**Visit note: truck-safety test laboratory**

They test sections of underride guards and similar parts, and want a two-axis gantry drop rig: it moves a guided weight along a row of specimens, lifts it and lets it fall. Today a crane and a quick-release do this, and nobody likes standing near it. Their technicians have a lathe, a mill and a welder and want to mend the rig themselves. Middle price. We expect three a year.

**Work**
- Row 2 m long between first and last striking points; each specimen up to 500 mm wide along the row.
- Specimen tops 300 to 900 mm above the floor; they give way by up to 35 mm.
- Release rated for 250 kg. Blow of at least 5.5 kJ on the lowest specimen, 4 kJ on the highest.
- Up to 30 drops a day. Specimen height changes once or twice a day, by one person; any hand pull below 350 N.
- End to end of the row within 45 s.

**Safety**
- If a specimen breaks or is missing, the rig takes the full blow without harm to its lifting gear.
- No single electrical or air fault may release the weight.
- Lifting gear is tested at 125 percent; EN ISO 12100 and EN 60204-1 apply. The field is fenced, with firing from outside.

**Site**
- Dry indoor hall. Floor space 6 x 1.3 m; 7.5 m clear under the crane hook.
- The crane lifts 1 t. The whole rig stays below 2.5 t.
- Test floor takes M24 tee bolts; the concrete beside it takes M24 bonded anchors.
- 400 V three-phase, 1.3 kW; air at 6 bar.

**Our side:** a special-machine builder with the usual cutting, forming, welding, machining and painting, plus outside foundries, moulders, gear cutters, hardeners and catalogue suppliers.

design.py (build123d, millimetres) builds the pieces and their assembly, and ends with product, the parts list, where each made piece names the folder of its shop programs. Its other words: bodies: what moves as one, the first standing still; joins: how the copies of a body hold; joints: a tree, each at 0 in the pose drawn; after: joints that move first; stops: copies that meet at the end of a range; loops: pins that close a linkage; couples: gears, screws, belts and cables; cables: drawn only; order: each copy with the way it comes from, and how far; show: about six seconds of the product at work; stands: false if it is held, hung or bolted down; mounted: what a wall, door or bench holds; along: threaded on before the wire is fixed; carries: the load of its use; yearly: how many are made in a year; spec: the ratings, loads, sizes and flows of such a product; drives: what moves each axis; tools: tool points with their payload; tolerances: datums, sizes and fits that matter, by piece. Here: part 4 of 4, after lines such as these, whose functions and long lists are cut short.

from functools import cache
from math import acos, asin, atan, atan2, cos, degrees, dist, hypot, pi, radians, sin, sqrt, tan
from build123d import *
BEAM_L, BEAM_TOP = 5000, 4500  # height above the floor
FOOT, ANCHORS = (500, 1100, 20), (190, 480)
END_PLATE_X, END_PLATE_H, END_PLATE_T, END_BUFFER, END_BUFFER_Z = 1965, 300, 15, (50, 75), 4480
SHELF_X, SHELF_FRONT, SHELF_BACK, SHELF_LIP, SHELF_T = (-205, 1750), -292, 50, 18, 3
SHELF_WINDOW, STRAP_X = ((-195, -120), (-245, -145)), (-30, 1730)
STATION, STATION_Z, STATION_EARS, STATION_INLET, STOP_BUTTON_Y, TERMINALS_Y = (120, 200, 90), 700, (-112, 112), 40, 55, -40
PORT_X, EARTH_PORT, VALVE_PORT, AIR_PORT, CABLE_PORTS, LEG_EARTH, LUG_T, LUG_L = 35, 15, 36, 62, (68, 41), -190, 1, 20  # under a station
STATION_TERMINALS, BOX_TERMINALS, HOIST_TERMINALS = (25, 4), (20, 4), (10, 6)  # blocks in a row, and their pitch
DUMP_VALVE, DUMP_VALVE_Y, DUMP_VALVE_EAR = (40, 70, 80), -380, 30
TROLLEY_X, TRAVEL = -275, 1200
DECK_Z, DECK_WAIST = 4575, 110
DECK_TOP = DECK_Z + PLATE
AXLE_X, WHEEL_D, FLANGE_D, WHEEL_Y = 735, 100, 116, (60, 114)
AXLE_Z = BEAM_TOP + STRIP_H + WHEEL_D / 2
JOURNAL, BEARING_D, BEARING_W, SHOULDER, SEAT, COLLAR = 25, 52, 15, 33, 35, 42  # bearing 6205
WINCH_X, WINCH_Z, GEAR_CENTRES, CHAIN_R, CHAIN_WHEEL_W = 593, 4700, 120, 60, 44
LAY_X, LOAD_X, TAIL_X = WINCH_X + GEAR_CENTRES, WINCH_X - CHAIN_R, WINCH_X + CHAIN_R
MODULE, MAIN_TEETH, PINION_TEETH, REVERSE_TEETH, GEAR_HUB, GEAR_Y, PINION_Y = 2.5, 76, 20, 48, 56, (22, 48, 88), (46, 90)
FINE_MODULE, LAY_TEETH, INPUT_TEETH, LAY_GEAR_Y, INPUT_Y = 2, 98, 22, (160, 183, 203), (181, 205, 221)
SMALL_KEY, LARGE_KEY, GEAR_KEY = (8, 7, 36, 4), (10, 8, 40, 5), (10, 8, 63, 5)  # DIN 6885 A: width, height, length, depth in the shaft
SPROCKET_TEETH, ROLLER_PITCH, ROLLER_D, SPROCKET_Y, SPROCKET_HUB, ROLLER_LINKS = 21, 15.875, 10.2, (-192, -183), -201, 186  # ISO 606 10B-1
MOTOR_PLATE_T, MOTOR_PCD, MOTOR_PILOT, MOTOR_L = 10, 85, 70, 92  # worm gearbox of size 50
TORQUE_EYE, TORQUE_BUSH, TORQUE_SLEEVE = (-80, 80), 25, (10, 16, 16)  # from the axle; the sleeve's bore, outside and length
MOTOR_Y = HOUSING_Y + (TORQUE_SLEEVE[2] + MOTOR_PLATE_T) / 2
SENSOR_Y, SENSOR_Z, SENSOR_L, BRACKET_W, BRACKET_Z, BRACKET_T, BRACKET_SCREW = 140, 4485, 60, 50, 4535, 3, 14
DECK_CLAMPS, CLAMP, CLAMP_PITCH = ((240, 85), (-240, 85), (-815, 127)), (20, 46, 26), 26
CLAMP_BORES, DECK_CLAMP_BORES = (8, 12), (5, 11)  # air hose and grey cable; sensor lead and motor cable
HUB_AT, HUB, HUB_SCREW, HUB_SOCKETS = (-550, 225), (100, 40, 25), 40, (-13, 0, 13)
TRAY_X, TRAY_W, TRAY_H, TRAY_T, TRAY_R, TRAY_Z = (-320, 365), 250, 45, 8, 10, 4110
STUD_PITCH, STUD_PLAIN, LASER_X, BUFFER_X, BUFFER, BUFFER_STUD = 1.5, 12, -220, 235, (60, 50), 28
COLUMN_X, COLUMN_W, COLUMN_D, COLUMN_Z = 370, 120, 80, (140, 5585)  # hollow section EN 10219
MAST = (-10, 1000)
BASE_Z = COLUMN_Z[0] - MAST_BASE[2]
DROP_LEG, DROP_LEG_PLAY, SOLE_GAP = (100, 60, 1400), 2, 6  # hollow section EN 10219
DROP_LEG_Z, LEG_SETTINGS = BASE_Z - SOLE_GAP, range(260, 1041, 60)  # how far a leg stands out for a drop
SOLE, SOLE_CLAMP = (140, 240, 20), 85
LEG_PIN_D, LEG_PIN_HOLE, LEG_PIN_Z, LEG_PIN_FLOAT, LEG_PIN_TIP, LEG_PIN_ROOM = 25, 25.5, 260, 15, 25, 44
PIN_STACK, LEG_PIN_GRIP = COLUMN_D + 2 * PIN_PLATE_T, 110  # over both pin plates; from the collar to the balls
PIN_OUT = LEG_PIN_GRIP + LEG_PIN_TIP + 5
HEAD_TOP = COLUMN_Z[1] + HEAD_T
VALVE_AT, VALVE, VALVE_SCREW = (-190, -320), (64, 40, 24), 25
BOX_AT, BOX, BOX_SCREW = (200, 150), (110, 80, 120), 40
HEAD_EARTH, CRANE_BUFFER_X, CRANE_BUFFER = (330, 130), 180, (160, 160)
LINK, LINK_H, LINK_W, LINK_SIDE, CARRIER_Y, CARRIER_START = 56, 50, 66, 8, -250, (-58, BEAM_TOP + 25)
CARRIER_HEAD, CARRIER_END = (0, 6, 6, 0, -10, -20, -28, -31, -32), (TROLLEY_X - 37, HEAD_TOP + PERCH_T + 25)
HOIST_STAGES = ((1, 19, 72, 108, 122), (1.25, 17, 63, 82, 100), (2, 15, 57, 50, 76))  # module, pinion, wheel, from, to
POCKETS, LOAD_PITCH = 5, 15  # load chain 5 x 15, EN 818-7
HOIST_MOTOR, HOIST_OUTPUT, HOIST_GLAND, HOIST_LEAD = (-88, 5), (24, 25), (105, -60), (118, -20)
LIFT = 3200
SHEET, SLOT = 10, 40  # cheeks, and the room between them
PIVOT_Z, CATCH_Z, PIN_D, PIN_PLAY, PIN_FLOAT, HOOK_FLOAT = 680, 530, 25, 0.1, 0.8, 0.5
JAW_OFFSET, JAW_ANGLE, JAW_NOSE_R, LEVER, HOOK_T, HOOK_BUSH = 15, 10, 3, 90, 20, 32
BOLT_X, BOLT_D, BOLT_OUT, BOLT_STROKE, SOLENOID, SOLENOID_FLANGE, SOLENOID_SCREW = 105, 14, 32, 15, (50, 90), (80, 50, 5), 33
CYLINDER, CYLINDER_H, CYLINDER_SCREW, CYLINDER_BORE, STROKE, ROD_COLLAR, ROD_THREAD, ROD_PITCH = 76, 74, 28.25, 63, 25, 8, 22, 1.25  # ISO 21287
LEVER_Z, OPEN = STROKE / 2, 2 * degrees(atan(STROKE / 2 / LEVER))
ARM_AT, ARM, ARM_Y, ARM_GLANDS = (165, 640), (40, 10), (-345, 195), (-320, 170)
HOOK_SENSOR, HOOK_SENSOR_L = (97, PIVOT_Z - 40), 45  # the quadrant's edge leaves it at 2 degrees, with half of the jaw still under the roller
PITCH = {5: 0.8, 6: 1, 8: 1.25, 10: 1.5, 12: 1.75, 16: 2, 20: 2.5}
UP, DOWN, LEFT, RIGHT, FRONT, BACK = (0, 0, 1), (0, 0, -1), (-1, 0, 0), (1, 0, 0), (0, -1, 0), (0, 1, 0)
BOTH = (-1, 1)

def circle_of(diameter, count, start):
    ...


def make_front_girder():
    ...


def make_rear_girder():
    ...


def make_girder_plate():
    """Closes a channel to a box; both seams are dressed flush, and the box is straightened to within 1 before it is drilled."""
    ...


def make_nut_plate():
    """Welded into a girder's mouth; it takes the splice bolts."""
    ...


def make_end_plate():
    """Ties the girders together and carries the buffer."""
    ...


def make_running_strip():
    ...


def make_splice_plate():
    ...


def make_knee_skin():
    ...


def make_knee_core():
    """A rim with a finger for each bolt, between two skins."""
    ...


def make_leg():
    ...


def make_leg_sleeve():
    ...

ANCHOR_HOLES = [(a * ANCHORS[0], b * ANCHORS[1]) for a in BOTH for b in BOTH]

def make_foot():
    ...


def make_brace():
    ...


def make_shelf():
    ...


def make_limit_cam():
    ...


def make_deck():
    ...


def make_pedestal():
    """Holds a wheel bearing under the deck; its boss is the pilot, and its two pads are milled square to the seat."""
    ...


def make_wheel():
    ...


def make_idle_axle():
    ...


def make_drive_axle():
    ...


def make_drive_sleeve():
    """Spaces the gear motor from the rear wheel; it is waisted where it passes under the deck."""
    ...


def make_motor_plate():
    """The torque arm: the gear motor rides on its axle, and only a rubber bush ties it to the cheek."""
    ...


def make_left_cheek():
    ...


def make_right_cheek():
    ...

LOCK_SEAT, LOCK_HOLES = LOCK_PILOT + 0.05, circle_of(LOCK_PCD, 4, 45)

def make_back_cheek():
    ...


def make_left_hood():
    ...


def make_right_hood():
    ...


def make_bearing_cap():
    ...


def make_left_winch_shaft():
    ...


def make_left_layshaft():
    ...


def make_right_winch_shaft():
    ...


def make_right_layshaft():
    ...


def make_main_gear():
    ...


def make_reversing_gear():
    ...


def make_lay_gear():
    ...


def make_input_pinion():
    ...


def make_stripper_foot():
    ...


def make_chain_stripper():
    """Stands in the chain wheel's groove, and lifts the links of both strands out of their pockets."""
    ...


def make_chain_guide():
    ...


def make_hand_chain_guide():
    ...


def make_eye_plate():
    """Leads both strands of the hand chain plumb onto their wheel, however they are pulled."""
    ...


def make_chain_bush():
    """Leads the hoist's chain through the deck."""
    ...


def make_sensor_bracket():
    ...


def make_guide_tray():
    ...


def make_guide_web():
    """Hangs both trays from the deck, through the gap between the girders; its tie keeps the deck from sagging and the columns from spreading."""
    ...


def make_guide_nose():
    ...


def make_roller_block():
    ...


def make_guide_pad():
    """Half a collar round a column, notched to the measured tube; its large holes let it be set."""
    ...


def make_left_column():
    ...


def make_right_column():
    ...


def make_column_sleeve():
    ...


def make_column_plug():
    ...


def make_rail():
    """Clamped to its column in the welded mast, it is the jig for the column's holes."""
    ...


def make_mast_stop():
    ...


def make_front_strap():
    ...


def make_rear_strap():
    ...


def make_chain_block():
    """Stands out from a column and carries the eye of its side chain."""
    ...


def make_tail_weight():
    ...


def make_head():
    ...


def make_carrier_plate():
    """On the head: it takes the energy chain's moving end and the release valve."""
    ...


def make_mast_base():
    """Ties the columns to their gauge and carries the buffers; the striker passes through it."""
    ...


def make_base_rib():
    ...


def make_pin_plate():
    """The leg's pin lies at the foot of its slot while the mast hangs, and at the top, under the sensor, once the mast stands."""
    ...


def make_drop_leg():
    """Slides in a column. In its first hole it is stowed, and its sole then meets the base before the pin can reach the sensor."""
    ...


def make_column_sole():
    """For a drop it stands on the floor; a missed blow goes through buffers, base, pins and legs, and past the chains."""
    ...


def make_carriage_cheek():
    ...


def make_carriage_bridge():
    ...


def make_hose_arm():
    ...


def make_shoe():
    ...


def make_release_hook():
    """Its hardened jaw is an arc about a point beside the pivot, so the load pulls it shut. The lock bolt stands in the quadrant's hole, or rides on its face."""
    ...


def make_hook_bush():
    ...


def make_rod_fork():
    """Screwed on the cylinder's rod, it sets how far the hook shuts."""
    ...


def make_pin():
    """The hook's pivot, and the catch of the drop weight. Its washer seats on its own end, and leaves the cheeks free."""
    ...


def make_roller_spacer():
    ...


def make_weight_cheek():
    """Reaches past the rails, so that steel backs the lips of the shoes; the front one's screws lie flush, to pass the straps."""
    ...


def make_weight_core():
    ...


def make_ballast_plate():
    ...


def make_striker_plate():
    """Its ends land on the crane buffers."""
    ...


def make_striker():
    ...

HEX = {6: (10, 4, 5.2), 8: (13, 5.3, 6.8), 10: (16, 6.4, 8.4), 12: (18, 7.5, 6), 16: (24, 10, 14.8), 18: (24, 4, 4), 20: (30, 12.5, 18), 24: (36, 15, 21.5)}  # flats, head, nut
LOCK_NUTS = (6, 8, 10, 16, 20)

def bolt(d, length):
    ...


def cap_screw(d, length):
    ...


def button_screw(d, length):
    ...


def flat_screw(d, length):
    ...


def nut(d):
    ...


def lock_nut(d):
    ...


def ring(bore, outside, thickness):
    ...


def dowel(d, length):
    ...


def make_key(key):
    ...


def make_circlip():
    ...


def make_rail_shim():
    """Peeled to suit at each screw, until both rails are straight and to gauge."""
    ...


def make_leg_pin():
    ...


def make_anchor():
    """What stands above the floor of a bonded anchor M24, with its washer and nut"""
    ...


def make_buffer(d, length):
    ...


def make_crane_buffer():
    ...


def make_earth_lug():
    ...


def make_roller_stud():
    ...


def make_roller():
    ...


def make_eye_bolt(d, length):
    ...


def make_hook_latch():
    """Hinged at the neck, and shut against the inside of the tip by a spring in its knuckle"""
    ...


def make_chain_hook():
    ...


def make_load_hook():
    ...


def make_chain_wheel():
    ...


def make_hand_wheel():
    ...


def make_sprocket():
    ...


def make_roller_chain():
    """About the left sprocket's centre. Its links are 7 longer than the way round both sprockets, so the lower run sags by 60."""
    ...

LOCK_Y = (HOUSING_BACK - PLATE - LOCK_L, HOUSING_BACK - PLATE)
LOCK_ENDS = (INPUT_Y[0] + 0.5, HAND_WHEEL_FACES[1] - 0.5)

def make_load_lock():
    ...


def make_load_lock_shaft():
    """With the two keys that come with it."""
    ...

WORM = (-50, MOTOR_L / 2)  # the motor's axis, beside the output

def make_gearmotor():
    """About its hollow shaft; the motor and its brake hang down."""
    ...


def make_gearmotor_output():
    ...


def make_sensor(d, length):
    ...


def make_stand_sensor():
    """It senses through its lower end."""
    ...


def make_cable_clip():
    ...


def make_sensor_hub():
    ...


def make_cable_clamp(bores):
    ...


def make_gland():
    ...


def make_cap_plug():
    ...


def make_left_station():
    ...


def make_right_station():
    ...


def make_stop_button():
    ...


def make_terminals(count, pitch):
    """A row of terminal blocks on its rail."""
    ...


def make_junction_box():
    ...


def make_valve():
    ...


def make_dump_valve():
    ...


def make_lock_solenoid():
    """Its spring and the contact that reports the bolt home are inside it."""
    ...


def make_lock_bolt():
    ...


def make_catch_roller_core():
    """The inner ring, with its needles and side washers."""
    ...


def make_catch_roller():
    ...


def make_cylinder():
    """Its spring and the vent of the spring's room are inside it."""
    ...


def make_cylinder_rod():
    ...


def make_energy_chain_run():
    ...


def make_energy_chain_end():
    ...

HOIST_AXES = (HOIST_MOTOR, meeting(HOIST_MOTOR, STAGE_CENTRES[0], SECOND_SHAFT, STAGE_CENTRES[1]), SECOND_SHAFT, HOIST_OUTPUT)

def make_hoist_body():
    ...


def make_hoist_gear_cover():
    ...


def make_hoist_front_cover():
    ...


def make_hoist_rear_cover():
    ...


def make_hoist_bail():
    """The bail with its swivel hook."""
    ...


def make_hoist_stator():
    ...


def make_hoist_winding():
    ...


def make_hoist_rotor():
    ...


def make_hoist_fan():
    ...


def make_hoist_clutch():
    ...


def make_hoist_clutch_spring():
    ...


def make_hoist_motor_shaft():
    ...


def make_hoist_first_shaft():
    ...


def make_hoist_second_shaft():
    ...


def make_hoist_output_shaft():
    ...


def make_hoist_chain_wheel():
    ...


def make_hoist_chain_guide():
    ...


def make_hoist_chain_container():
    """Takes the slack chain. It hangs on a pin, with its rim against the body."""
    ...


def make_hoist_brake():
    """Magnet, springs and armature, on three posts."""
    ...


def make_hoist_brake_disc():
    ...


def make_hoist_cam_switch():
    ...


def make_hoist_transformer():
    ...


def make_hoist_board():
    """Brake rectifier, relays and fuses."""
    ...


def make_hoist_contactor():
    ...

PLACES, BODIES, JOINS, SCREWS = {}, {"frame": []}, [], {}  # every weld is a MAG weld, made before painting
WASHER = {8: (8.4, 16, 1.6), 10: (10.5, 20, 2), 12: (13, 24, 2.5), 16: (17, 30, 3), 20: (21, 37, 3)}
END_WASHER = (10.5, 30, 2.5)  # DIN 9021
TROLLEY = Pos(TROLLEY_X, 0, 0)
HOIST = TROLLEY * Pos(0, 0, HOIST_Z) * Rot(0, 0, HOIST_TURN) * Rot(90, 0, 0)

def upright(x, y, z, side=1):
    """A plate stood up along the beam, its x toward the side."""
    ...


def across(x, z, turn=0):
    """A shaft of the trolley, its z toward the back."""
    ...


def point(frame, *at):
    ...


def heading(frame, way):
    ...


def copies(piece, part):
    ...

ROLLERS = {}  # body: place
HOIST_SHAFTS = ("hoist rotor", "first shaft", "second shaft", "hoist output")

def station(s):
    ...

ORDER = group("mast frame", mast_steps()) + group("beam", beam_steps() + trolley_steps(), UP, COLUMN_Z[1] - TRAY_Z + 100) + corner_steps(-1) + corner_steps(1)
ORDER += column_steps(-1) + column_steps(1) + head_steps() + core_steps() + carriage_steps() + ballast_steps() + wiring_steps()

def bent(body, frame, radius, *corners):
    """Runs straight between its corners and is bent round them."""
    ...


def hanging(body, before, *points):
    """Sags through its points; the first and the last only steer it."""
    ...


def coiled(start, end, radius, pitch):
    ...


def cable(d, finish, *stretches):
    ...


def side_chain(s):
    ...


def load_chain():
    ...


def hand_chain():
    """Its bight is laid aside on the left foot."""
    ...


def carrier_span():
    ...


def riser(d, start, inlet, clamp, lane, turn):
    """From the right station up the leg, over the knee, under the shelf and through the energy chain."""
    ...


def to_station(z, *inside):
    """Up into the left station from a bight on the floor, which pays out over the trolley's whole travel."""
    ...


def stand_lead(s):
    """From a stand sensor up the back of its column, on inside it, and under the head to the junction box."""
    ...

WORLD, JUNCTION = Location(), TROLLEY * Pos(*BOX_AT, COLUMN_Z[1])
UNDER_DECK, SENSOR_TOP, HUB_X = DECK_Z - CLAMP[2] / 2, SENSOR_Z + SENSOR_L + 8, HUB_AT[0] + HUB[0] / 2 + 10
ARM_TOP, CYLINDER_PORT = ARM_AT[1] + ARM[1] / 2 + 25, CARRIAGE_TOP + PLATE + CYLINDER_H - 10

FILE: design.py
def wiring():
    lane, last, side = DECK_CLAMPS[0][1], DECK_CLAMPS[2][1], CLAMP_PITCH / 2
    gland = (AXLE_X + WORM[0] - 76, MOTOR_Y + WORM[1])
    motor = [(*gland, AXLE_Z - 75), (*gland, AXLE_Z - 10), (335, 178, AXLE_Z - 10), (300, lane + side, UNDER_DECK), (-300, lane + side, UNDER_DECK), (-335, 178, AXLE_Z - 15), (-420, 178, AXLE_Z - 15), (-480, last + side, UNDER_DECK), (-850, last + side, UNDER_DECK), (-900, 200, AXLE_Z - 60)]
    right = [(COLUMN_X, SENSOR_Y, SENSOR_TOP), (COLUMN_X, SENSOR_Y, DECK_TOP), (315, SENSOR_Y, DECK_TOP), (315, SENSOR_Y, AXLE_Z - 20), (290, lane - side, UNDER_DECK), (-280, lane - side, UNDER_DECK), (-280, HUB_AT[1], AXLE_Z - 30), (-430, HUB_AT[1], UNDER_DECK), (HUB_X, HUB_AT[1], UNDER_DECK)]
    near, far = (HUB_AT[1] + y for y in HUB_SOCKETS[::2])
    left = [(-COLUMN_X, SENSOR_Y, SENSOR_TOP), (-COLUMN_X, SENSOR_Y, DECK_TOP), (-COLUMN_X, near, DECK_TOP), (-430, near, UNDER_DECK), (HUB_X, near, UNDER_DECK)]
    x = -COLUMN_X - LASER_X
    laser = [(x, 0, TRAY_Z - 25 + SENSOR_L + 8), (x, 0, AXLE_Z - 20), (x, far, AXLE_Z - 20), (-430, far, UNDER_DECK), (HUB_X, far, UNDER_DECK)]
    valve, arm, bight, lock = TROLLEY * Pos(*VALVE_AT, HEAD_TOP), ARM_AT[0], ARM_AT[1] - 65, SLOT / 2 + SHEET + SOLENOID[1]
    hook_sensor = [(HOOK_SENSOR[0], lock, PIVOT_Z - 9), (HOOK_SENSOR[0], lock + 25, PIVOT_Z - 9), (HOOK_SENSOR[0], lock + 25, HOOK_SENSOR[1]), (HOOK_SENSOR[0], HOOK_T / 2 + 10 + HOOK_SENSOR_L, HOOK_SENSOR[1])]
    dump = lambda z, end: [(0, DUMP_VALVE_Y + DUMP_VALVE[1] / 2 + 14, z), (0, DUMP_VALVE_Y + 100, z), (PORT_X, -190, z), (PORT_X, end, z)]
    return [
        cable(12, "grey rubber", riser(12, [(-4, TERMINALS_Y + 23, 45)], 4, 1, -7, -175), bent("mast", TROLLEY, 36, (-50, CARRIER_Y - 7, CARRIER_END[1]), (-130, CARRIER_Y - 7, CARRIER_END[1] - 10), (-130, -100, HEAD_TOP + 8), (-130, 70, HEAD_TOP + 8), (60, 70, HEAD_TOP + 8), (*BOX_AT, HEAD_TOP + 72), (*BOX_AT, COLUMN_Z[1] - 74))),
        cable(8, "black plastic", riser(8, [(PORT_X, -STATION[1] / 2, AIR_PORT), (PORT_X, TERMINALS_Y, AIR_PORT)], -6, -1, 7, -145), bent("mast", valve, 24, (140, 77, 30), (90, 77, 60), (0, 0, 70), (0, 0, 16))),
        cable(10, "#d8d8d4 plastic", bent("mast", JUNCTION, 28, (-8, -15, -74), (-8, -15, -45), (-85, -15, -45)), bent("mast", HOIST, 30, (HOIST_GLAND[0], 245, HOIST_GLAND[1]), (HOIST_GLAND[0], -45, HOIST_GLAND[1]), (70, -45, -85), (70, -45, -115))),
        cable(6, "grey rubber", bent("mast", JUNCTION, 18, (-8, 5, -74), (-8, 20, -30), (-110, 20, -30), (-200, 0, -5), (VALVE_AT[0] - BOX_AT[0], -50, -5), (VALVE_AT[0] - BOX_AT[0], -370, -5), (VALVE_AT[0] - BOX_AT[0], VALVE_AT[1] + VALVE[1] / 2 + 35 - BOX_AT[1], 10))),
        cable(10, "#d3223c plastic", bent("mast", valve, 0, (0, 0, -VALVE[2] - 14), (0, -15, -720)), coiled((-192, -335, 4820), (-25, -335, 1150), 30, 75), bent("carriage", TROLLEY, 40, (arm, ARM_GLANDS[0], ARM_TOP + 10), (arm, ARM_GLANDS[0], bight), (-LEVER, -150, bight), (-LEVER, -150, CYLINDER_PORT), (-LEVER, -CYLINDER / 2 - 16, CYLINDER_PORT))),
        cable(7, "#4f8fc0 plastic", bent("mast", JUNCTION, 12, (0, 11, -90), (0, 25, -90), (0, 25, -150)), coiled((205, 175, 5410), (235, 200, 4700), 21, 70), coiled((235, 200, 4700), (290, 200, 2750), 21, 70), coiled((290, 200, 2750), (385, 170, 850), 21, 70), bent("carriage", TROLLEY, 25, (arm, ARM_GLANDS[1], ARM_TOP + 10), (arm, ARM_GLANDS[1], bight), (BOLT_X, ARM_GLANDS[1], bight), (BOLT_X, ARM_GLANDS[1], PIVOT_Z), (BOLT_X, lock, PIVOT_Z))),
        cable(5, "black rubber", bent("carriage", TROLLEY, 15, *hook_sensor)),
        *[stand_lead(s) for s in BOTH],
        cable(8, "black plastic", bent("frame", station(1), 24, *dump(AIR_PORT, -STATION[1] / 2 - 35))),
        cable(5, "grey rubber", bent("frame", station(1), 15, *dump(VALVE_PORT, TERMINALS_Y - 23))),
        cable(11, "#c8643c plastic", bent("trolley", TROLLEY, 33, *motor), hanging("frame", (-1175, 200, 4500), (-1325, 200, 3995), (-1510, 160, 3340), (-1755, 100, 2545), (-2055, 0, 1570), (-2210, -90, 1000), (-2280, -190, 400), (-2280, -130, 70), (-2272, 0, 70), (-2272, 35, 300), (-2272, 35, 500)), to_station(CABLE_PORTS[0], (PORT_X, TERMINALS_Y, CABLE_PORTS[0]), (PORT_X, TERMINALS_Y, 46))),
        cable(10, "black rubber", bent("trolley", TROLLEY, 0, (*HUB_AT, DECK_Z - HUB[2] - 14), (*HUB_AT, 4200)), hanging("frame", (-825, 225, 4200), (-925, 225, 3300), (-1565, 120, 1955), (-1780, 80, 1560), (-2100, 110, 980), (-2260, 210, 400), (-2299, 190, 60), (-2299, 70, 60), (-2299, 35, 300), (-2299, 35, 500)), to_station(CABLE_PORTS[1], (PORT_X, TERMINALS_Y - 23, CABLE_PORTS[1]))),
        *[cable(10, "black plastic", bent("frame", Pos(x, 0, BEAM_TOP), 12, (0, CARRIER_Y + 40, 0), (0, CARRIER_Y + 40, h + 6), (0, SHELF_FRONT - 7, h + 6), (0, SHELF_FRONT - 7, -20))) for x, h in zip(STRAP_X, (LINK_H, SHELF_LIP))],  # straps
        *[cable(5, "black rubber", bent("trolley", TROLLEY, 15, *lead)) for lead in (right, left, laser)],
        *[cable(5, "red plastic", bent("frame", station(s), 15, (0, STOP_BUTTON_Y, STATION[2] - 30), (0, STOP_BUTTON_Y - 10, 45), (10, 10, 62), (10, TERMINALS_Y, 68), (10, TERMINALS_Y, 46))) for s in BOTH],
        *[cable(5, "#9cb820 plastic", bent("frame", station(s), 15, *[(PORT_X, y, z) for y, z in ((TERMINALS_Y - 23, EARTH_PORT), (-130, EARTH_PORT), (LEG_EARTH + 35, 3), (LEG_EARTH + LUG_L, 3))])) for s in BOTH],
        cable(5, "#9cb820 plastic", bent("mast", JUNCTION * Pos(0, HEAD_EARTH[1] - BOX_AT[1], 0), 15, (25, 0, -74), (25, 0, -25), (80, 0, -25), (98, 0, -3), (HEAD_EARTH[0] - BOX_AT[0] - LUG_L, 0, -3))),
        *[cable(5, "black plastic", bent("mast", HOIST, 15, *lead)) for lead in HOIST_LEADS],
    ]


HOIST_LEADS = (
    [(30, -45, -115), (30, -45, -80), (50, 35, -80), (50, 35, -102)],  # terminals to contactors
    [(10, 35, -102), (10, 35, -54), (10, 5, -54), (-34, 5, -54)],  # contactors to motor
    [(50, -45, -115), (50, -45, -95), (*HOIST_LEAD, -95), (*HOIST_LEAD, 165), (HOIST_LEAD[0], 5, 165)],  # terminals to transformer
    [(80, 5, 160), (80, -81, 160), (25, -81, 160)],  # transformer to board
    [(-56, -57, 167.6), (-56, -57, 185), (-88, -60, 172), (-88, -37, 172)],  # board to brake
    [(24, -1, 162), (24, -30, 162), (20, -49, 162)],  # cam switch to board
)


# Pieces

S355, S235, C45, ALLOY, ACETAL = "structural steel S355", "mild steel S235", "steel C45", "alloy steel 42CrMo4", "acetal (POM)"
WHITE, IRON, BRIGHT, BLACKENED = "#f1efe4 paint", "#4a4a4a paint", "steel", "blackened steel"
MADE = (
    (S355, WHITE, ("Front girder", "Rear girder", "Girder plate", "Nut plate", "End plate", "Splice plate", "Knee skin", "Knee core", "Leg", "Leg sleeve", "Foot", "Brace")),
    (S355, WHITE, ("Deck", "Pedestal", "Motor plate", "Left cheek", "Right cheek", "Back cheek", "Bearing cap", "Guide web", "Guide nose", "Roller block")),
    (S355, WHITE, ("Stripper foot", "Chain stripper", "Chain guide")),
    (S355, IRON, ("Hand chain guide", "Eye plate")),
    (S355, WHITE, ("Front strap", "Rear strap", "Chain block", "Head", "Carriage cheek", "Carriage bridge", "Hose arm")),
    (S235, WHITE, ("Shelf", "Limit cam", "Left hood", "Right hood", "Sensor bracket", "Guide tray", "Carrier plate", "Tail weight")),
    (S355, "#7c7666 steel", ("Left column", "Right column", "Column sleeve", "Column plug", "Mast stop", "Mast base", "Base rib", "Pin plate", "Drop leg", "Column sole")),
    (S355, BRIGHT, ("Roller spacer",)),
    (S355, "#55585c paint", ("Weight cheek", "Weight core", "Ballast plate", "Striker plate")),
    (C45, BRIGHT, ("Running strip", "Rail", "Wheel", "Idle axle", "Drive axle", "Drive sleeve", "Left winch shaft", "Left layshaft", "Right winch shaft", "Right layshaft")),
    (C45, BRIGHT, ("Main gear", "Reversing gear", "Lay gear", "Input pinion")),
    (ALLOY, BLACKENED, ("Release hook", "Pin", "Striker")),
    (C45, BLACKENED, ("Rod fork",)),
    (ACETAL, "white plastic", ("Guide pad", "Shoe")),
    ("phosphor bronze", "bronze", ("Chain bush", "Hook bush")),
)


def bought(name, finish, material, grams=None, threads=()):
    return {"bought": name, "finish": finish, "material": material, **({"grams": grams} if grams else {}), **({"threads": list(threads)} if threads else {})}


def thread(male, d, start, end, at=(0, 0), pitch=None):
    return {"male": male, "d": d, "pitch": pitch or PITCH[d], "from": [*at, start], "to": [*at, end]}


CHAIN_HOIST = "electric chain hoist 500 kg, 8 and 2 m/min: motor 400 V 0.75 kW, gears 53:1, brake, slip clutch, cam limit switch, chain container"
HOIST_PARTS = (
    ("#2b7fc9 paint", "aluminium A380", ("body", "gear cover")),
    ("#e4e4e0 paint", "aluminium A380", ("front cover", "rear cover")),
    ("zinc steel", C45, ("bail", "latch")),
    (BRIGHT, "electrical steel M400-50A", ("stator", "rotor", "transformer")),
    ("copper", "copper", ("winding",)),
    (BRIGHT, "case-hardening steel 16MnCr5", ("motor shaft", "first shaft", "second shaft", "output shaft", "chain wheel")),
    (BRIGHT, "bearing steel 100Cr6", ("small inner ring", "small outer ring", "large inner ring", "large outer ring")),
    (BLACKENED, C45, ("brake", "brake disc", "clutch", "clutch spring")),
    ("black plastic", "PA6-GF30", ("fan", "chain guide", "chain container", "cam switch")),
    ("grey plastic", "PA6", ("contactor", "terminals")),
    ("green plastic", "FR4", ("board",)),
)
GEARMOTOR = "worm gear motor 400 V 0.18 kW, 100:1, hollow shaft 25, with brake"
LOAD_LOCK, CAM_FOLLOWER = "load lock with self-tightening disc brake and ratchet, holds 120 Nm, shafts 20", "cam follower KR 32"
AIR_CYLINDER = "compact cylinder ISO 21287, bore 63, stroke 25, 6 bar, spring return, rod M12 x 1.25"
BOLT_LOCK = "locking solenoid 24 V 12 W, bolt 14 for 3 kN, stroke 15, spring-engaged, with a contact for the bolt"
YOKE_ROLLER, RUBBER_BUSH = "yoke track roller NATR 25, sealed", "bonded rubber bush 10 x 25"
CLEVIS_HOOK, SWIVEL_HOOK = "clevis hook grade 8, 1.5 t, with safety latch", "swivel hook 500 kg, with safety latch"
CONTROL_STATION, JUNCTION_BOX = "control station IP54 400 V 16 A with stop button, socket and terminals", "junction box IP65 400 V with terminals"
PIECES = {
    **{name: {"folder": name.lower().replace(" ", "_"), "material": material, "finish": finish} for material, finish, names in MADE for name in names},
    **SCREWS,
    **{f"Washer M{d}": {"bought": f"ISO7089 M{d}"} for d in WASHER},
    **{f"Lock nut M{d}": {"bought": f"ISO7040 M{d}"} for d in LOCK_NUTS},
    **{f"Nut M{d}": {"bought": f"ISO4032 M{d}"} for d in (8, 20)},
    "Rod nut": {"bought": "ISO4035 M12x1.25"},
    **{f"Bearing {part} ring": {"bought": "BEARING 6205"} for part in ("inner", "outer")},
    "Dowel": {"bought": "ISO2338 8x24"},
    "Rod pin": {"bought": "ISO2338 10x35"},
    "Hook sensor nut": {"bought": "ISO4035 M12x1"},
    "Gland": {"bought": "GLAND M16"},
    "End washer": bought("large washer DIN 9021 10.5 x 30", "zinc steel", S235),
    "Small key": bought("parallel key DIN 6885 A 8 x 7 x 36", BRIGHT, C45),
    "Large key": bought("parallel key DIN 6885 A 10 x 8 x 40", BRIGHT, C45),
    "Gear key": bought("parallel key DIN 6885 A 10 x 8 x 63", BRIGHT, C45),
    "Circlip": {**bought("circlip DIN 471 35 x 1.5", BLACKENED, "spring steel"), "flexible": True},
    "Rail shim": bought("laminated shim 20 x 40 x 4", BRIGHT, "steel DC01"),
    "Leg pin": bought(f"ball lock pin {LEG_PIN_D} x {LEG_PIN_GRIP}, hardened", BRIGHT, "stainless steel 420"),
    "Torque bush": bought(RUBBER_BUSH, "black rubber", "rubber NR"),
    "Torque bush sleeve": bought(RUBBER_BUSH, "zinc steel", S235),
    **{name: bought(YOKE_ROLLER, BRIGHT, "bearing steel 100Cr6") for name in ("Catch roller core", "Catch roller")},
    "Earth lug": bought("ring terminal 6 mm2 for M6", "zinc steel", "copper"),
    "Crane buffer": bought("cellular polyurethane crane buffer 160 x 160, 6 kJ, tapped M12", "#d9c27a plastic", "TPU", 1800, [thread(False, 12, 0, 20)]),
    "Anchor": bought("bonded floor anchor M24 with nut and washer", "zinc steel", C45),
    "End buffer": bought("rubber buffer 50 x 75, stud M10 x 28", "black rubber", "rubber NR", threads=[thread(True, 10, 0, -BUFFER_STUD)]),
    "Buffer": bought("rubber buffer 60 x 50, stud M10 x 28", "black rubber", "rubber NR", threads=[thread(True, 10, 0, -BUFFER_STUD)]),
    "Roller stud": bought(CAM_FOLLOWER, BRIGHT, "bearing steel 100Cr6", threads=[thread(True, 12, -STUD_PLAIN, -25, pitch=STUD_PITCH)]),
    "Roller": bought(CAM_FOLLOWER, BRIGHT, "bearing steel 100Cr6"),
    "Gearmotor": bought(GEARMOTOR, "#8d949b paint", "aluminium A380", 9500, [thread(False, 8, 0, 14, at) for at in circle_of(MOTOR_PCD, 4, 45)]),
    "Gearmotor output": bought(GEARMOTOR, BRIGHT, C45),
    "Load lock": bought(LOAD_LOCK, BLACKENED, C45, threads=[thread(False, 8, LOCK_Y[1], LOCK_Y[1] - 18, at) for at in LOCK_HOLES]),
    "Load lock shaft": bought(LOAD_LOCK, BRIGHT, C45, threads=[thread(False, 10, end, end - s * 22) for s, end in zip(BOTH, LOCK_ENDS)]),
    "Chain wheel": bought("pocket wheel for 7 x 21 load chain, 9 pockets, bore 35 with keyway", BLACKENED, "case-hardening steel 16MnCr5"),
    "Hand wheel": bought("hand chain wheel 240, bore 20 with keyway", IRON, "cast iron"),
    "Sprocket": bought("sprocket ISO 606 10B-1, 21 teeth, bore 25 with keyway", "#3a2f26 steel", C45),
    "Roller chain": bought(f"roller chain ISO 606 10B-1, {ROLLER_LINKS} links", "#2b2620 steel", C45),
    "Eye bolt": bought("eye bolt DIN 580 M16", "zinc steel", C45, threads=[thread(True, 16, 0, -27)]),
    "Head eye": bought("eye bolt M16 x 45", "zinc steel", C45, threads=[thread(True, 16, 0, -45)]),
    "Tail eye": bought("eye bolt DIN 580 M10", "zinc steel", C45, threads=[thread(True, 10, 0, -17)]),
    "Chain hook": bought(CLEVIS_HOOK, "#c4202c paint", ALLOY),
    "Chain hook latch": bought(CLEVIS_HOOK, "zinc steel", C45),
    "Load hook": bought(SWIVEL_HOOK, BLACKENED, ALLOY),
    "Load hook latch": bought(SWIVEL_HOOK, "zinc steel", C45),
    **{f"Hoist {name}": bought(CHAIN_HOIST, finish, material) for finish, material, names in HOIST_PARTS for name in names},
    "Cylinder": bought(AIR_CYLINDER, "aluminium", "aluminium 6063-T6"),
    "Cylinder rod": bought(AIR_CYLINDER, BRIGHT, "stainless steel 303", threads=[thread(True, 12, -ROD_COLLAR, -ROD_COLLAR - ROD_THREAD, pitch=ROD_PITCH)]),
    "Valve": bought("3/2 solenoid valve G1/4, 24 V 3 W, normally shut", "#e4e4e0 paint", "aluminium 6061-T6", 300, [thread(False, 5, 0, -12, (s * VALVE_SCREW, 0)) for s in BOTH]),
    "Dump valve": bought("3/2 safety dump valve G1/4, 24 V 3 W, normally vented, with a switch on its spool", "aluminium", "aluminium 6061-T6", 500),
    "Lock solenoid": bought(BOLT_LOCK, "zinc steel", S235),
    "Lock bolt": bought(BOLT_LOCK, BRIGHT, "stainless steel 420"),
    "Stand sensor": bought("inductive block sensor 45 x 30 x 12, 24 V, range 8 mm", "black plastic", "PBT-GF30"),
    "Cable clip": bought("P-clip DIN 3016 for a 5 mm cable", "zinc steel", "steel DC01"),
    "Limit sensor": bought("inductive limit switch M18 x 1, 24 V, range 8 mm", "chrome", "brass C360", 70, [thread(True, 18, 0, SENSOR_L, pitch=1)]),
    "Laser": bought("laser distance sensor M18 x 1, 24 V", "chrome", "brass C360", 80, [thread(True, 18, 0, SENSOR_L, pitch=1)]),
    "Hook sensor": bought("inductive sensor M12 x 1, 24 V, range 4 mm", "chrome", "brass C360", 25, [thread(True, 12, 0, HOOK_SENSOR_L, pitch=1)]),
    "Sensor nut": bought("lock nut M18 x 1", "chrome", "brass C360", threads=[thread(False, 18, 0, HEX[18][2], pitch=1)]),
    "Sensor hub": bought("sensor distributor 24 V, 3 x M12", "black plastic", "PA6"),
    "Cable clamp": bought("twin cable clamp DIN 3015, for 8 and 12", "black plastic", "PP"),
    "Deck cable clamp": bought("twin cable clamp DIN 3015, for 5 and 11", "black plastic", "PP"),
    "Cap plug": bought("blanking plug M20 x 1.5", "white plastic", "PA6", threads=[thread(True, 20, 0, -8, pitch=1.5)]),
    "Energy chain run": bought("energy chain 50 x 66, pitch 56, with fixed end bracket", "black plastic", "PA6-GF30"),
    "Energy chain end": bought("energy chain 50 x 66, pitch 56, with moving end bracket", "black plastic", "PA6-GF30"),
    "Junction box": bought(JUNCTION_BOX, "#d8d8d4 plastic", "PC", threads=[thread(False, 6, 0, -12, (s * BOX_SCREW, 0)) for s in BOTH]),
    "Box terminals": bought(JUNCTION_BOX, "grey plastic", "PA6"),
    **{f"{side} station": bought(CONTROL_STATION, "#d8d8d4 plastic", "PC") for side in ("Left", "Right")},
    "Stop button": bought(CONTROL_STATION, "red plastic", "PC"),
    "Station terminals": bought(CONTROL_STATION, "grey plastic", "PA6"),
}


def hinge(name, on, frame, axis=UP):
    return {"name": name, "type": "hinge", "on": on, "moves": name, "at": point(frame, 0, 0, 0), "axis": heading(frame, axis)}


def slide(name, on, moves, at, axis, span, **more):
    return {"name": name, "type": "slide", "on": on, "moves": moves, "at": point(TROLLEY, *at), "axis": list(axis), "range": list(span), **more}


def geared(follows, drive, ratio, *between):
    return {"follows": follows, "drive": drive, "ratio": ratio, "between": list(between)}


SIDES = (("left", -COLUMN_X), ("right", COLUMN_X))


if __name__ == "__main__":
    assembly = Compound(children=[
        *copies("Front girder", make_front_girder()),  # Front girder
        *copies("Nut plate", make_nut_plate()),  # Nut plate
        *copies("End plate", make_end_plate()),  # End plate
        *copies("Rear girder", make_rear_girder()),  # Rear girder
        *copies("Girder plate", make_girder_plate()),  # Girder plate
        *copies("End buffer", make_buffer(*END_BUFFER)),  # End buffer
        *copies("Running strip", make_running_strip()),  # Running strip
        *copies("Limit cam", make_limit_cam()),  # Limit cam
        *copies("Knee core", make_knee_core()),  # Knee core
        *copies("Knee skin", make_knee_skin()),  # Knee skin
        *copies("Splice plate", make_splice_plate()),  # Splice plate
        *copies("Foot", make_foot()),  # Foot
        *copies("Leg", make_leg()),  # Leg
        *copies("Leg sleeve", make_leg_sleeve()),  # Leg sleeve
        *copies("Brace", make_brace()),  # Brace
        *copies("Anchor", make_anchor()),  # Anchor
        *copies("Deck", make_deck()),  # Deck
        *copies("Idle axle", make_idle_axle()),  # Idle axle
        *copies("Pedestal", make_pedestal()),  # Pedestal
        *copies("Bearing inner ring", ring(JOURNAL, 33.6, BEARING_W)),  # Bearing inner ring
        *copies("Bearing outer ring", ring(33.6, BEARING_D, BEARING_W)),  # Bearing outer ring
        *copies("Small key", make_key(SMALL_KEY)),  # Small key
        *copies("Wheel", make_wheel()),  # Wheel
        *copies("End washer", ring(*END_WASHER)),  # End washer
        *copies("Drive axle", make_drive_axle()),  # Drive axle
        *copies("Drive sleeve", make_drive_sleeve()),  # Drive sleeve
        *copies("Chain stripper", make_chain_stripper()),  # Chain stripper
        *copies("Stripper foot", make_stripper_foot()),  # Stripper foot
        *copies("Chain guide", make_chain_guide()),  # Chain guide
        *copies("Chain bush", make_chain_bush()),  # Chain bush
        *copies("Cable clamp", make_cable_clamp(CLAMP_BORES)),  # Cable clamp
        *copies("Deck cable clamp", make_cable_clamp(DECK_CLAMP_BORES)),  # Deck cable clamp
        *copies("Sensor hub", make_sensor_hub()),  # Sensor hub
        *copies("Sensor bracket", make_sensor_bracket()),  # Sensor bracket
        *copies("Limit sensor", make_sensor(18, SENSOR_L)),  # Limit sensor
        *copies("Sensor nut", nut(18)),  # Sensor nut
        *copies("Guide tray", make_guide_tray()),  # Guide tray
        *copies("Guide web", make_guide_web()),  # Guide web
        *copies("Guide nose", make_guide_nose()),  # Guide nose
        *copies("Roller block", make_roller_block()),  # Roller block
        *copies("Roller stud", make_roller_stud()),  # Roller stud
        *copies("Roller", make_roller()),  # Roller
        *copies("Buffer", make_buffer(*BUFFER)),  # Buffer
        *copies("Laser", make_sensor(18, SENSOR_L)),  # Laser
        *copies("Left cheek", make_left_cheek()),  # Left cheek
        *copies("Bearing cap", make_bearing_cap()),  # Bearing cap
        *copies("Left layshaft", make_left_layshaft()),  # Left layshaft
        *copies("Large key", make_key(LARGE_KEY)),  # Large key
        *copies("Gear key", make_key(GEAR_KEY)),  # Gear key
        *copies("Left winch shaft", make_left_winch_shaft()),  # Left winch shaft
        *copies("Chain wheel", make_chain_wheel()),  # Chain wheel
        *copies("Main gear", make_main_gear()),  # Main gear
        *copies("Circlip", make_circlip()),  # Circlip
        *copies("Lay gear", make_lay_gear()),  # Lay gear
        *copies("Sprocket", make_sprocket()),  # Sprocket
        *copies("Right cheek", make_right_cheek()),  # Right cheek
        *copies("Right layshaft", make_right_layshaft()),  # Right layshaft
        *copies("Reversing gear", make_reversing_gear()),  # Reversing gear
        *copies("Right winch shaft", make_right_winch_shaft()),  # Right winch shaft
        *copies("Back cheek", make_back_cheek()),  # Back cheek
        *copies("Load lock", make_load_lock()),  # Load lock
        *copies("Load lock shaft", make_load_lock_shaft()),  # Load lock shaft
        *copies("Input pinion", make_input_pinion()),  # Input pinion
        *copies("Hand wheel", make_hand_wheel()),  # Hand wheel
        *copies("Eye plate", make_eye_plate()),  # Eye plate
        *copies("Hand chain guide", make_hand_chain_guide()),  # Hand chain guide
        *copies("Dowel", dowel(8, 24)),  # Dowel
        *copies("Roller chain", make_roller_chain()),  # Roller chain
        *copies("Left hood", make_left_hood()),  # Left hood
        *copies("Right hood", make_right_hood()),  # Right hood
        *copies("Gearmotor", make_gearmotor()),  # Gearmotor
        *copies("Gearmotor output", make_gearmotor_output()),  # Gearmotor output
        *copies("Motor plate", make_motor_plate()),  # Motor plate
        *copies("Torque bush", ring(TORQUE_SLEEVE[1], TORQUE_BUSH, MOTOR_PLATE_T)),  # Torque bush
        *copies("Torque bush sleeve", ring(*TORQUE_SLEEVE)),  # Torque bush sleeve
        *copies("Mast base", make_mast_base()),  # Mast base
        *copies("Base rib", make_base_rib()),  # Base rib
        *copies("Left column", make_left_column()),  # Left column
        *copies("Column plug", make_column_plug()),  # Column plug
        *copies("Column sleeve", make_column_sleeve()),  # Column sleeve
        *copies("Pin plate", make_pin_plate()),  # Pin plate
        *copies("Rail shim", make_rail_shim()),  # Rail shim
        *copies("Rail", make_rail()),  # Rail
        *copies("Guide pad", make_guide_pad()),  # Guide pad
        *copies("Mast stop", make_mast_stop()),  # Mast stop
        *copies("Chain block", make_chain_block()),  # Chain block
        *copies("Eye bolt", make_eye_bolt(16, 27)),  # Eye bolt
        *copies("Chain hook", make_chain_hook()),  # Chain hook
        *copies("Chain hook latch", make_hook_latch()),  # Chain hook latch
        *copies("Front strap", make_front_strap()),  # Front strap
        *copies("Rear strap", make_rear_strap()),  # Rear strap
        *copies("Column sole", make_column_sole()),  # Column sole
        *copies("Drop leg", make_drop_leg()),  # Drop leg
        *copies("Leg pin", make_leg_pin()),  # Leg pin
        *copies("Stand sensor", make_stand_sensor()),  # Stand sensor
        *copies("Cable clip", make_cable_clip()),  # Cable clip
        *copies("Crane buffer", make_crane_buffer()),  # Crane buffer
        *copies("Tail weight", make_tail_weight()),  # Tail weight
        *copies("Tail eye", make_eye_bolt(10, 17)),  # Tail eye
        *copies("Right column", make_right_column()),  # Right column
        *copies("Head", make_head()),  # Head
        *copies("Head eye", make_eye_bolt(16, 45)),  # Head eye
        *copies("Hoist body", make_hoist_body()),  # Hoist body
        *copies("Hoist gear cover", make_hoist_gear_cover()),  # Hoist gear cover
        *copies("Hoist front cover", make_hoist_front_cover()),  # Hoist front cover
        *copies("Hoist rear cover", make_hoist_rear_cover()),  # Hoist rear cover
        *copies("Hoist bail", make_hoist_bail()),  # Hoist bail
        *copies("Hoist latch", make_hook_latch()),  # Hoist latch
        *copies("Hoist stator", make_hoist_stator()),  # Hoist stator
        *copies("Hoist winding", make_hoist_winding()),  # Hoist winding
        *copies("Hoist brake", make_hoist_brake()),  # Hoist brake
        *copies("Hoist chain guide", make_hoist_chain_guide()),  # Hoist chain guide
        *copies("Hoist chain container", make_hoist_chain_container()),  # Hoist chain container
        *copies("Hoist cam switch", make_hoist_cam_switch()),  # Hoist cam switch
        *copies("Hoist transformer", make_hoist_transformer()),  # Hoist transformer
        *copies("Hoist board", make_hoist_board()),  # Hoist board
        *copies("Hoist contactor", make_hoist_contactor()),  # Hoist contactor
        *copies("Hoist terminals", make_terminals(*HOIST_TERMINALS)),  # Hoist terminals
        *copies("Hoist motor shaft", make_hoist_motor_shaft()),  # Hoist motor shaft
        *copies("Hoist rotor", make_hoist_rotor()),  # Hoist rotor
        *copies("Hoist fan", make_hoist_fan()),  # Hoist fan
        *copies("Hoist clutch", make_hoist_clutch()),  # Hoist clutch
        *copies("Hoist clutch spring", make_hoist_clutch_spring()),  # Hoist clutch spring
        *copies("Hoist brake disc", make_hoist_brake_disc()),  # Hoist brake disc
        *copies("Hoist first shaft", make_hoist_first_shaft()),  # Hoist first shaft
        *copies("Hoist second shaft", make_hoist_second_shaft()),  # Hoist second shaft
        *copies("Hoist output shaft", make_hoist_output_shaft()),  # Hoist output shaft
        *copies("Hoist chain wheel", make_hoist_chain_wheel()),  # Hoist chain wheel
        *copies("Hoist small inner ring", ring(12, 18.4, 10)),  # Hoist small inner ring
        *copies("Hoist small outer ring", ring(18.4, 32, 10)),  # Hoist small outer ring
        *copies("Hoist large inner ring", ring(20, 27, 12)),  # Hoist large inner ring
        *copies("Hoist large outer ring", ring(27, 42, 12)),  # Hoist large outer ring
        *copies("Junction box", make_junction_box()),  # Junction box
        *copies("Box terminals", make_terminals(*BOX_TERMINALS)),  # Box terminals
        *copies("Earth lug", make_earth_lug()),  # Earth lug
        *copies("Carrier plate", make_carrier_plate()),  # Carrier plate
        *copies("Valve", make_valve()),  # Valve
        *copies("Cap plug", make_cap_plug()),  # Cap plug
        *copies("Weight core", make_weight_core()),  # Weight core
        *copies("Weight cheek", make_weight_cheek()),  # Weight cheek
        *copies("Ballast plate", make_ballast_plate()),  # Ballast plate
        *copies("Striker plate", make_striker_plate()),  # Striker plate
        *copies("Striker", make_striker()),  # Striker
        *copies("Roller spacer", make_roller_spacer()),  # Roller spacer
        *copies("Catch roller core", make_catch_roller_core()),  # Catch roller core
        *copies("Catch roller", make_catch_roller()),  # Catch roller
        *copies("Shoe", make_shoe()),  # Shoe
        *copies("Carriage cheek", make_carriage_cheek()),  # Carriage cheek
        *copies("Carriage bridge", make_carriage_bridge()),  # Carriage bridge
        *copies("Hose arm", make_hose_arm()),  # Hose arm
        *copies("Release hook", make_release_hook()),  # Release hook
        *copies("Hook bush", make_hook_bush()),  # Hook bush
        *copies("Pin", make_pin()),  # Pin
        *copies("Cylinder rod", make_cylinder_rod()),  # Cylinder rod
        *copies("Cylinder", make_cylinder()),  # Cylinder
        *copies("Rod nut", nut(12)),  # Rod nut
        *copies("Rod fork", make_rod_fork()),  # Rod fork
        *copies("Rod pin", dowel(10, 35)),  # Rod pin
        *copies("Hook sensor", make_sensor(12, HOOK_SENSOR_L)),  # Hook sensor
        *copies("Hook sensor nut", nut(12)),  # Hook sensor nut
        *copies("Lock solenoid", make_lock_solenoid()),  # Lock solenoid
        *copies("Lock bolt", make_lock_bolt()),  # Lock bolt
        *copies("Gland", make_gland()),  # Gland
        *copies("Load hook", make_load_hook()),  # Load hook
        *copies("Load hook latch", make_hook_latch()),  # Load hook latch
        *copies("Shelf", make_shelf()),  # Shelf
        *copies("Energy chain run", make_energy_chain_run()),  # Energy chain run
        *copies("Energy chain end", make_energy_chain_end()),  # Energy chain end
        *copies("Left station", make_left_station()),  # Left station
        *copies("Right station", make_right_station()),  # Right station
        *copies("Stop button", make_stop_button()),  # Stop button
        *copies("Station terminals", make_terminals(*STATION_TERMINALS)),  # Station terminals
        *copies("Dump valve", make_dump_valve()),  # Dump valve
        *copies("Bolt M8x20", bolt(8, 20)),  # Bolt M8x20
        *copies("Bolt M8x55", bolt(8, 55)),  # Bolt M8x55
        *copies("Bolt M10x20", bolt(10, 20)),  # Bolt M10x20
        *copies("Bolt M10x25", bolt(10, 25)),  # Bolt M10x25
        *copies("Bolt M12x45", bolt(12, 45)),  # Bolt M12x45
        *copies("Bolt M16x40", bolt(16, 40)),  # Bolt M16x40
        *copies("Bolt M16x140", bolt(16, 140)),  # Bolt M16x140
        *copies("Bolt M20x220", bolt(20, 220)),  # Bolt M20x220
        *copies("Bolt M20x270", bolt(20, 270)),  # Bolt M20x270
        *copies("Button screw M5x12", button_screw(5, 12)),  # Button screw M5x12
        *copies("Button screw M5x20", button_screw(5, 20)),  # Button screw M5x20
        *copies("Button screw M6x8", button_screw(6, 8)),  # Button screw M6x8
        *copies("Button screw M6x10", button_screw(6, 10)),  # Button screw M6x10
        *copies("Button screw M6x16", button_screw(6, 16)),  # Button screw M6x16
        *copies("Cap screw M6x12", cap_screw(6, 12)),  # Cap screw M6x12
        *copies("Cap screw M6x20", cap_screw(6, 20)),  # Cap screw M6x20
        *copies("Cap screw M6x30", cap_screw(6, 30)),  # Cap screw M6x30
        *copies("Cap screw M6x35", cap_screw(6, 35)),  # Cap screw M6x35
        *copies("Cap screw M6x40", cap_screw(6, 40)),  # Cap screw M6x40
        *copies("Cap screw M6x90", cap_screw(6, 90)),  # Cap screw M6x90
        *copies("Cap screw M8x35", cap_screw(8, 35)),  # Cap screw M8x35
        *copies("Cap screw M10x30", cap_screw(10, 30)),  # Cap screw M10x30
        *copies("Cap screw M10x40", cap_screw(10, 40)),  # Cap screw M10x40
        *copies("Cap screw M10x45", cap_screw(10, 45)),  # Cap screw M10x45
        *copies("Cap screw M10x50", cap_screw(10, 50)),  # Cap screw M10x50

        *copies("Cap screw M16x45", cap_screw(16, 45)),  # Cap screw M16x45
        *copies("Flat screw M6x16", flat_screw(6, 16)),  # Flat screw M6x16
        *copies("Flat screw M6x30", flat_screw(6, 30)),  # Flat screw M6x30
        *copies("Flat screw M8x20", flat_screw(8, 20)),  # Flat screw M8x20
        *copies("Flat screw M8x70", flat_screw(8, 70)),  # Flat screw M8x70
        *copies("Flat screw M12x40", flat_screw(12, 40)),  # Flat screw M12x40
        *copies("Flat screw M12x45", flat_screw(12, 45)),  # Flat screw M12x45
        *copies("Lock nut M6", lock_nut(6)),  # Lock nut M6
        *copies("Lock nut M8", lock_nut(8)),  # Lock nut M8
        *copies("Lock nut M10", lock_nut(10)),  # Lock nut M10
        *copies("Lock nut M16", lock_nut(16)),  # Lock nut M16
        *copies("Lock nut M20", lock_nut(20)),  # Lock nut M20
        *copies("Nut M8", nut(8)),  # Nut M8
        *copies("Nut M20", nut(20)),  # Nut M20
        *copies("Washer M8", ring(*WASHER[8])),  # Washer M8
        *copies("Washer M10", ring(*WASHER[10])),  # Washer M10
        *copies("Washer M12", ring(*WASHER[12])),  # Washer M12
        *copies("Washer M16", ring(*WASHER[16])),  # Washer M16
        *copies("Washer M20", ring(*WASHER[20])),  # Washer M20
    ])

product = {
    "name": "Two-axis gantry drop rig",
    "yearly": 3,
    "pieces": PIECES,
    "bodies": BODIES,
    "joins": JOINS,
    "stands": False,
    "mounted": [f"Anchor-{k + 1}" for k in range(2 * len(ANCHOR_HOLES))] + ["Foot-1", "Foot-2"],
    "joints": [
        slide("travel", "frame", "trolley", (0, 0, AXLE_Z), RIGHT, (-TRAVEL - TROLLEY_X, TRAVEL - TROLLEY_X)),
        slide("mast", "trolley", "mast", (0, 0, DECK_Z), UP, MAST, holds_by=["Load lock-1", "Load lock shaft-1"]),
        *[slide(f"{side} pin", "mast", f"{side} pin", (x, 0, LEG_PIN_Z), FRONT, (0, PIN_OUT), comes_out=True) for side, x in SIDES],
        *[slide(f"{side} leg", "mast", f"{side} leg", (x, 0, BASE_Z), DOWN, (-SOLE_GAP, LEG_SETTINGS[-1]), after={f"{side} pin": PIN_OUT, "mast": MAST[1]}, holds_by=[f"Leg pin-{k}", f"Drop leg-{k}"], comes_out=True) for k, (side, x) in enumerate(SIDES, 1)],
        # The hook is opened only to run the empty carriage; shut, it takes the weight along. A raised mast shortens the lift by as much
        slide("hoist", "mast", "carriage", (0, 0, PIVOT_Z), UP, (0, LIFT), after={"lock": BOLT_STROKE, "release": OPEN}),
        slide("lock", "carriage", "lock bolt", (BOLT_X, 0, PIVOT_Z), BACK, (0, BOLT_STROKE)),
        {**hinge("release", "carriage", TROLLEY * upright(0, 0, PIVOT_Z)), "moves": "hook", "range": [0, OPEN], "after": {"lock": BOLT_STROKE}},
        slide("rod", "carriage", "rod", (-LEVER, 0, PIVOT_Z + LEVER_Z), DOWN, (0, 2 * LEVER_Z)),
        # The weight rises only on the hook, and ends its fall on the specimen, or by crushing the buffers up to 110
        slide("drop", "mast", "weight", (0, 0, CATCH_Z), UP, (0, LIFT), after={"lock": BOLT_STROKE, "release": OPEN, "hoist": LIFT}, holds_by="load"),
        hinge("catch roller", "weight", across(0, CATCH_Z)),
        *[hinge(name, "trolley", across(x, AXLE_Z)) for name, x in (("idle axle", -AXLE_X), ("drive axle", AXLE_X))],
        *[hinge(name, "trolley", frame) for name, frame in ROLLERS.items()],
        *[hinge(name, "trolley", across(x, WINCH_Z)) for name, x in (("left winch", -WINCH_X), ("left lay", -LAY_X), ("right winch", WINCH_X), ("right lay", LAY_X), ("hand wheel", -WINCH_X))],
        *[{**slide(name, "trolley", name, (s * TAIL_X, 0, TRAY_Z), DOWN, MAST), "type": "cord"} for s, name in zip(BOTH, ("left tail", "right tail"))],
        *[hinge(name, "mast", HOIST * Pos(*axis, 0)) for name, axis in zip(HOIST_SHAFTS, HOIST_AXES)],
    ],
    "loops": [{"between": ["hook", "rod"], "type": "slot", "at": point(TROLLEY, -LEVER, 0, PIVOT_Z + LEVER_Z), "axis": list(FRONT), "along": [-cos(radians(OPEN / 2)), 0, sin(radians(OPEN / 2))]}],
    "stops": [
        {"joint": "travel", "at": -TRAVEL - TROLLEY_X, "between": ["Guide nose-1", "End buffer-1"]},
        {"joint": "travel", "at": TRAVEL - TROLLEY_X, "between": ["Guide nose-2", "End buffer-2"]},
        {"joint": "mast", "at": MAST[0], "between": ["Mast stop-2", "Guide pad-2"]},
        {"joint": "mast", "at": MAST[1], "between": ["Mast stop-1", "Guide pad-4"]},
        *[{"joint": f"{side} leg", "at": -SOLE_GAP, "between": [f"Column sole-{k}", "Mast base-1"]} for k, (side, _) in enumerate(SIDES, 1)],
        {"joint": "hoist", "at": 0, "between": ["Carriage cheek-1", "Weight cheek-2"]},
        {"joint": "hoist", "at": LIFT, "between": ["Carriage cheek-1", "Buffer-1"]},
        {"joint": "drop", "at": 0, "between": ["Striker plate-1", "Crane buffer-1"]},
        {"joint": "drop", "at": LIFT, "between": ["Weight cheek-2", "Carriage cheek-1"]},
    ],
    "couples": [
        {"follows": "idle axle", "drive": "travel", "ratio": degrees(2 / WHEEL_D), "friction": True, "between": ["Wheel-1", "Running strip-1"]},
        {"follows": "drive axle", "drive": "travel", "ratio": degrees(2 / WHEEL_D), "friction": True, "between": ["Wheel-3", "Running strip-1"]},
        {"follows": "left winch", "drive": "mast", "ratio": -degrees(1 / CHAIN_R), "cable": True},
        geared("left lay", "left winch", -MAIN_TEETH / PINION_TEETH, "Left layshaft-1", "Main gear-1"),
        geared("hand wheel", "left lay", -LAY_TEETH / INPUT_TEETH, "Input pinion-1", "Lay gear-1"),
        {"follows": "right lay", "drive": "left winch", "between": ["Sprocket-2", "Sprocket-1"], "belt": "Roller chain-1"},
        geared("right winch", "right lay", -1, "Reversing gear-2", "Reversing gear-1"),
        {"follows": "left tail", "drive": "left winch", "ratio": -radians(CHAIN_R), "drum": "Chain wheel-1"},
        {"follows": "right tail", "drive": "right winch", "ratio": radians(CHAIN_R), "drum": "Chain wheel-2"},
        {"follows": "hoist output", "drive": "hoist", "ratio": -180 / POCKETS / LOAD_PITCH, "cable": True},
        geared("second shaft", "hoist output", -HOIST_STAGES[2][2] / HOIST_STAGES[2][1], "Hoist second shaft-1", "Hoist output shaft-1"),
        geared("first shaft", "second shaft", -HOIST_STAGES[1][2] / HOIST_STAGES[1][1], "Hoist first shaft-1", "Hoist second shaft-1"),
        geared("hoist rotor", "first shaft", -HOIST_STAGES[0][2] / HOIST_STAGES[0][1], "Hoist motor shaft-1", "Hoist first shaft-1"),
    ],
    "drives": [
        {"joint": "travel", "by": ["Gearmotor-1", "Gearmotor output-1"], "rated": 680, "peak": 900, "speed": 72, "brake": True},  # what the driven wheels grip; the gear motor gives 1100
        {"joint": "hoist", "by": ["Hoist stator-1", "Hoist rotor-1"], "rated": 4900, "peak": 6100, "speed": 133, "brake": True},
        {"joint": "release", "by": ["Cylinder-1", "Cylinder rod-1"], "rated": 150, "peak": 160, "speed": 50},  # 250 kg on the roller asks 45, with a dry pivot 55
        {"joint": "lock", "by": ["Lock solenoid-1", "Lock bolt-1"], "rated": 15, "peak": 20, "speed": 150},
    ],
    "tools": [{"on": "Pin-1", "at": point(TROLLEY, 0, 0, CATCH_Z), "payload_kg": 250}],
    # Supply, from the cabinet, which is left out, to the sockets of the two stations:
    # 400 V three-phase and earth, fused 6 A delayed, right station: grey cable (18 x 0.75), junction box, pale cable, the hoist's terminals, contactors and motor (2.1 A).
    # 42 V, 1.5 A, from the hoist's transformer: its contactors, its cam switch, the rectifier of its brake, and the stations' up and down buttons.
    # 400 V three-phase and earth, motor breaker 1 A, left station, from the cabinet's reversing contactor: orange cable, travel motor (0.7 A) and its brake.
    # 24 V, fused 2 A, right station: the dump valve (0.13 A) and its switch; grey cable, junction box; then the valve's lead (0.13 A), both stand sensors' leads,
    # and the blue coil to the lock solenoid (0.5 A), its contact and the hook sensor. The solenoid and each valve have an output of their own, switched in both poles.
    # 24 V, fused 2 A, left station: black cable, sensor hub; then both limit switches and the laser, each on an input of the cabinet.
    # Earth: green and yellow leads from each station to its leg and from the junction box to the head; hoist and gear motor by their cables.
    # 6 bar, right leg: dump valve, station, black hose, valve, red coil, cylinder. Except while firing, the dump valve keeps the whole line vented.
    # The release is fired with two hands at the cabinet, outside the test floor's shut fence, and only while both stand sensors see their pins: the bolt is drawn, the air let in, the hook opened.
    # The trolley travels only while neither stand sensor sees its pin. The loaded hook is hoisted, and the fence opens, only while the bolt's contact and the hook sensor report it locked.
    # The laser stops the carriage short of its buffers. Either stop button opens the cabinet's contactors and drops both valves: the brakes fall in, the load pulls the hook shut, and the bolt springs home.
    "cables": [*side_chain(-1), *side_chain(1), load_chain(), hand_chain(), *carrier_span(), *wiring()],
    "order": ORDER,
    "show": [
        {"move": {"travel": 900}, "seconds": 0.9},
        {"move": {"left pin": PIN_OUT, "right pin": PIN_OUT}, "seconds": 0.2},
        {"move": {"mast": LEG_SETTINGS[4] - DROP_LEG_Z + SOLE[2], "left leg": LEG_SETTINGS[4], "right leg": LEG_SETTINGS[4]}, "seconds": 0.9},
        {"move": {"left pin": 0, "right pin": 0}, "seconds": 0.2},
        {"move": {"hoist": 2600, "drop": 2600}, "seconds": 1.3},
        {"move": {"lock": BOLT_STROKE}, "seconds": 0.15},
        {"move": {"release": OPEN}, "seconds": 0.3},
        {"move": {"drop": 0}, "seconds": 0.7},
        {"move": {"hoist": 0}, "seconds": 1},
        {"move": {"release": 0}, "seconds": 0.3},
        {"move": {"lock": 0}, "seconds": 0.15},
    ],
    "tolerances": {"together": [["Deck", f"{side} cheek"] for side in ("Left", "Right", "Back")]},
    "carries": [{"on": ["Release hook-1"], "newtons": 2450}],
    "spec": {
        "grams": 1_950_000,
        "size": [None, FOOT[1], None],
        "volts": 400,
        "watts": 1300,
        "loads": [{"on": "Pin-1", "newtons": 3065, "way": list(DOWN)}, {"in": "Cylinder-1", "bar": 6}],
    },
}
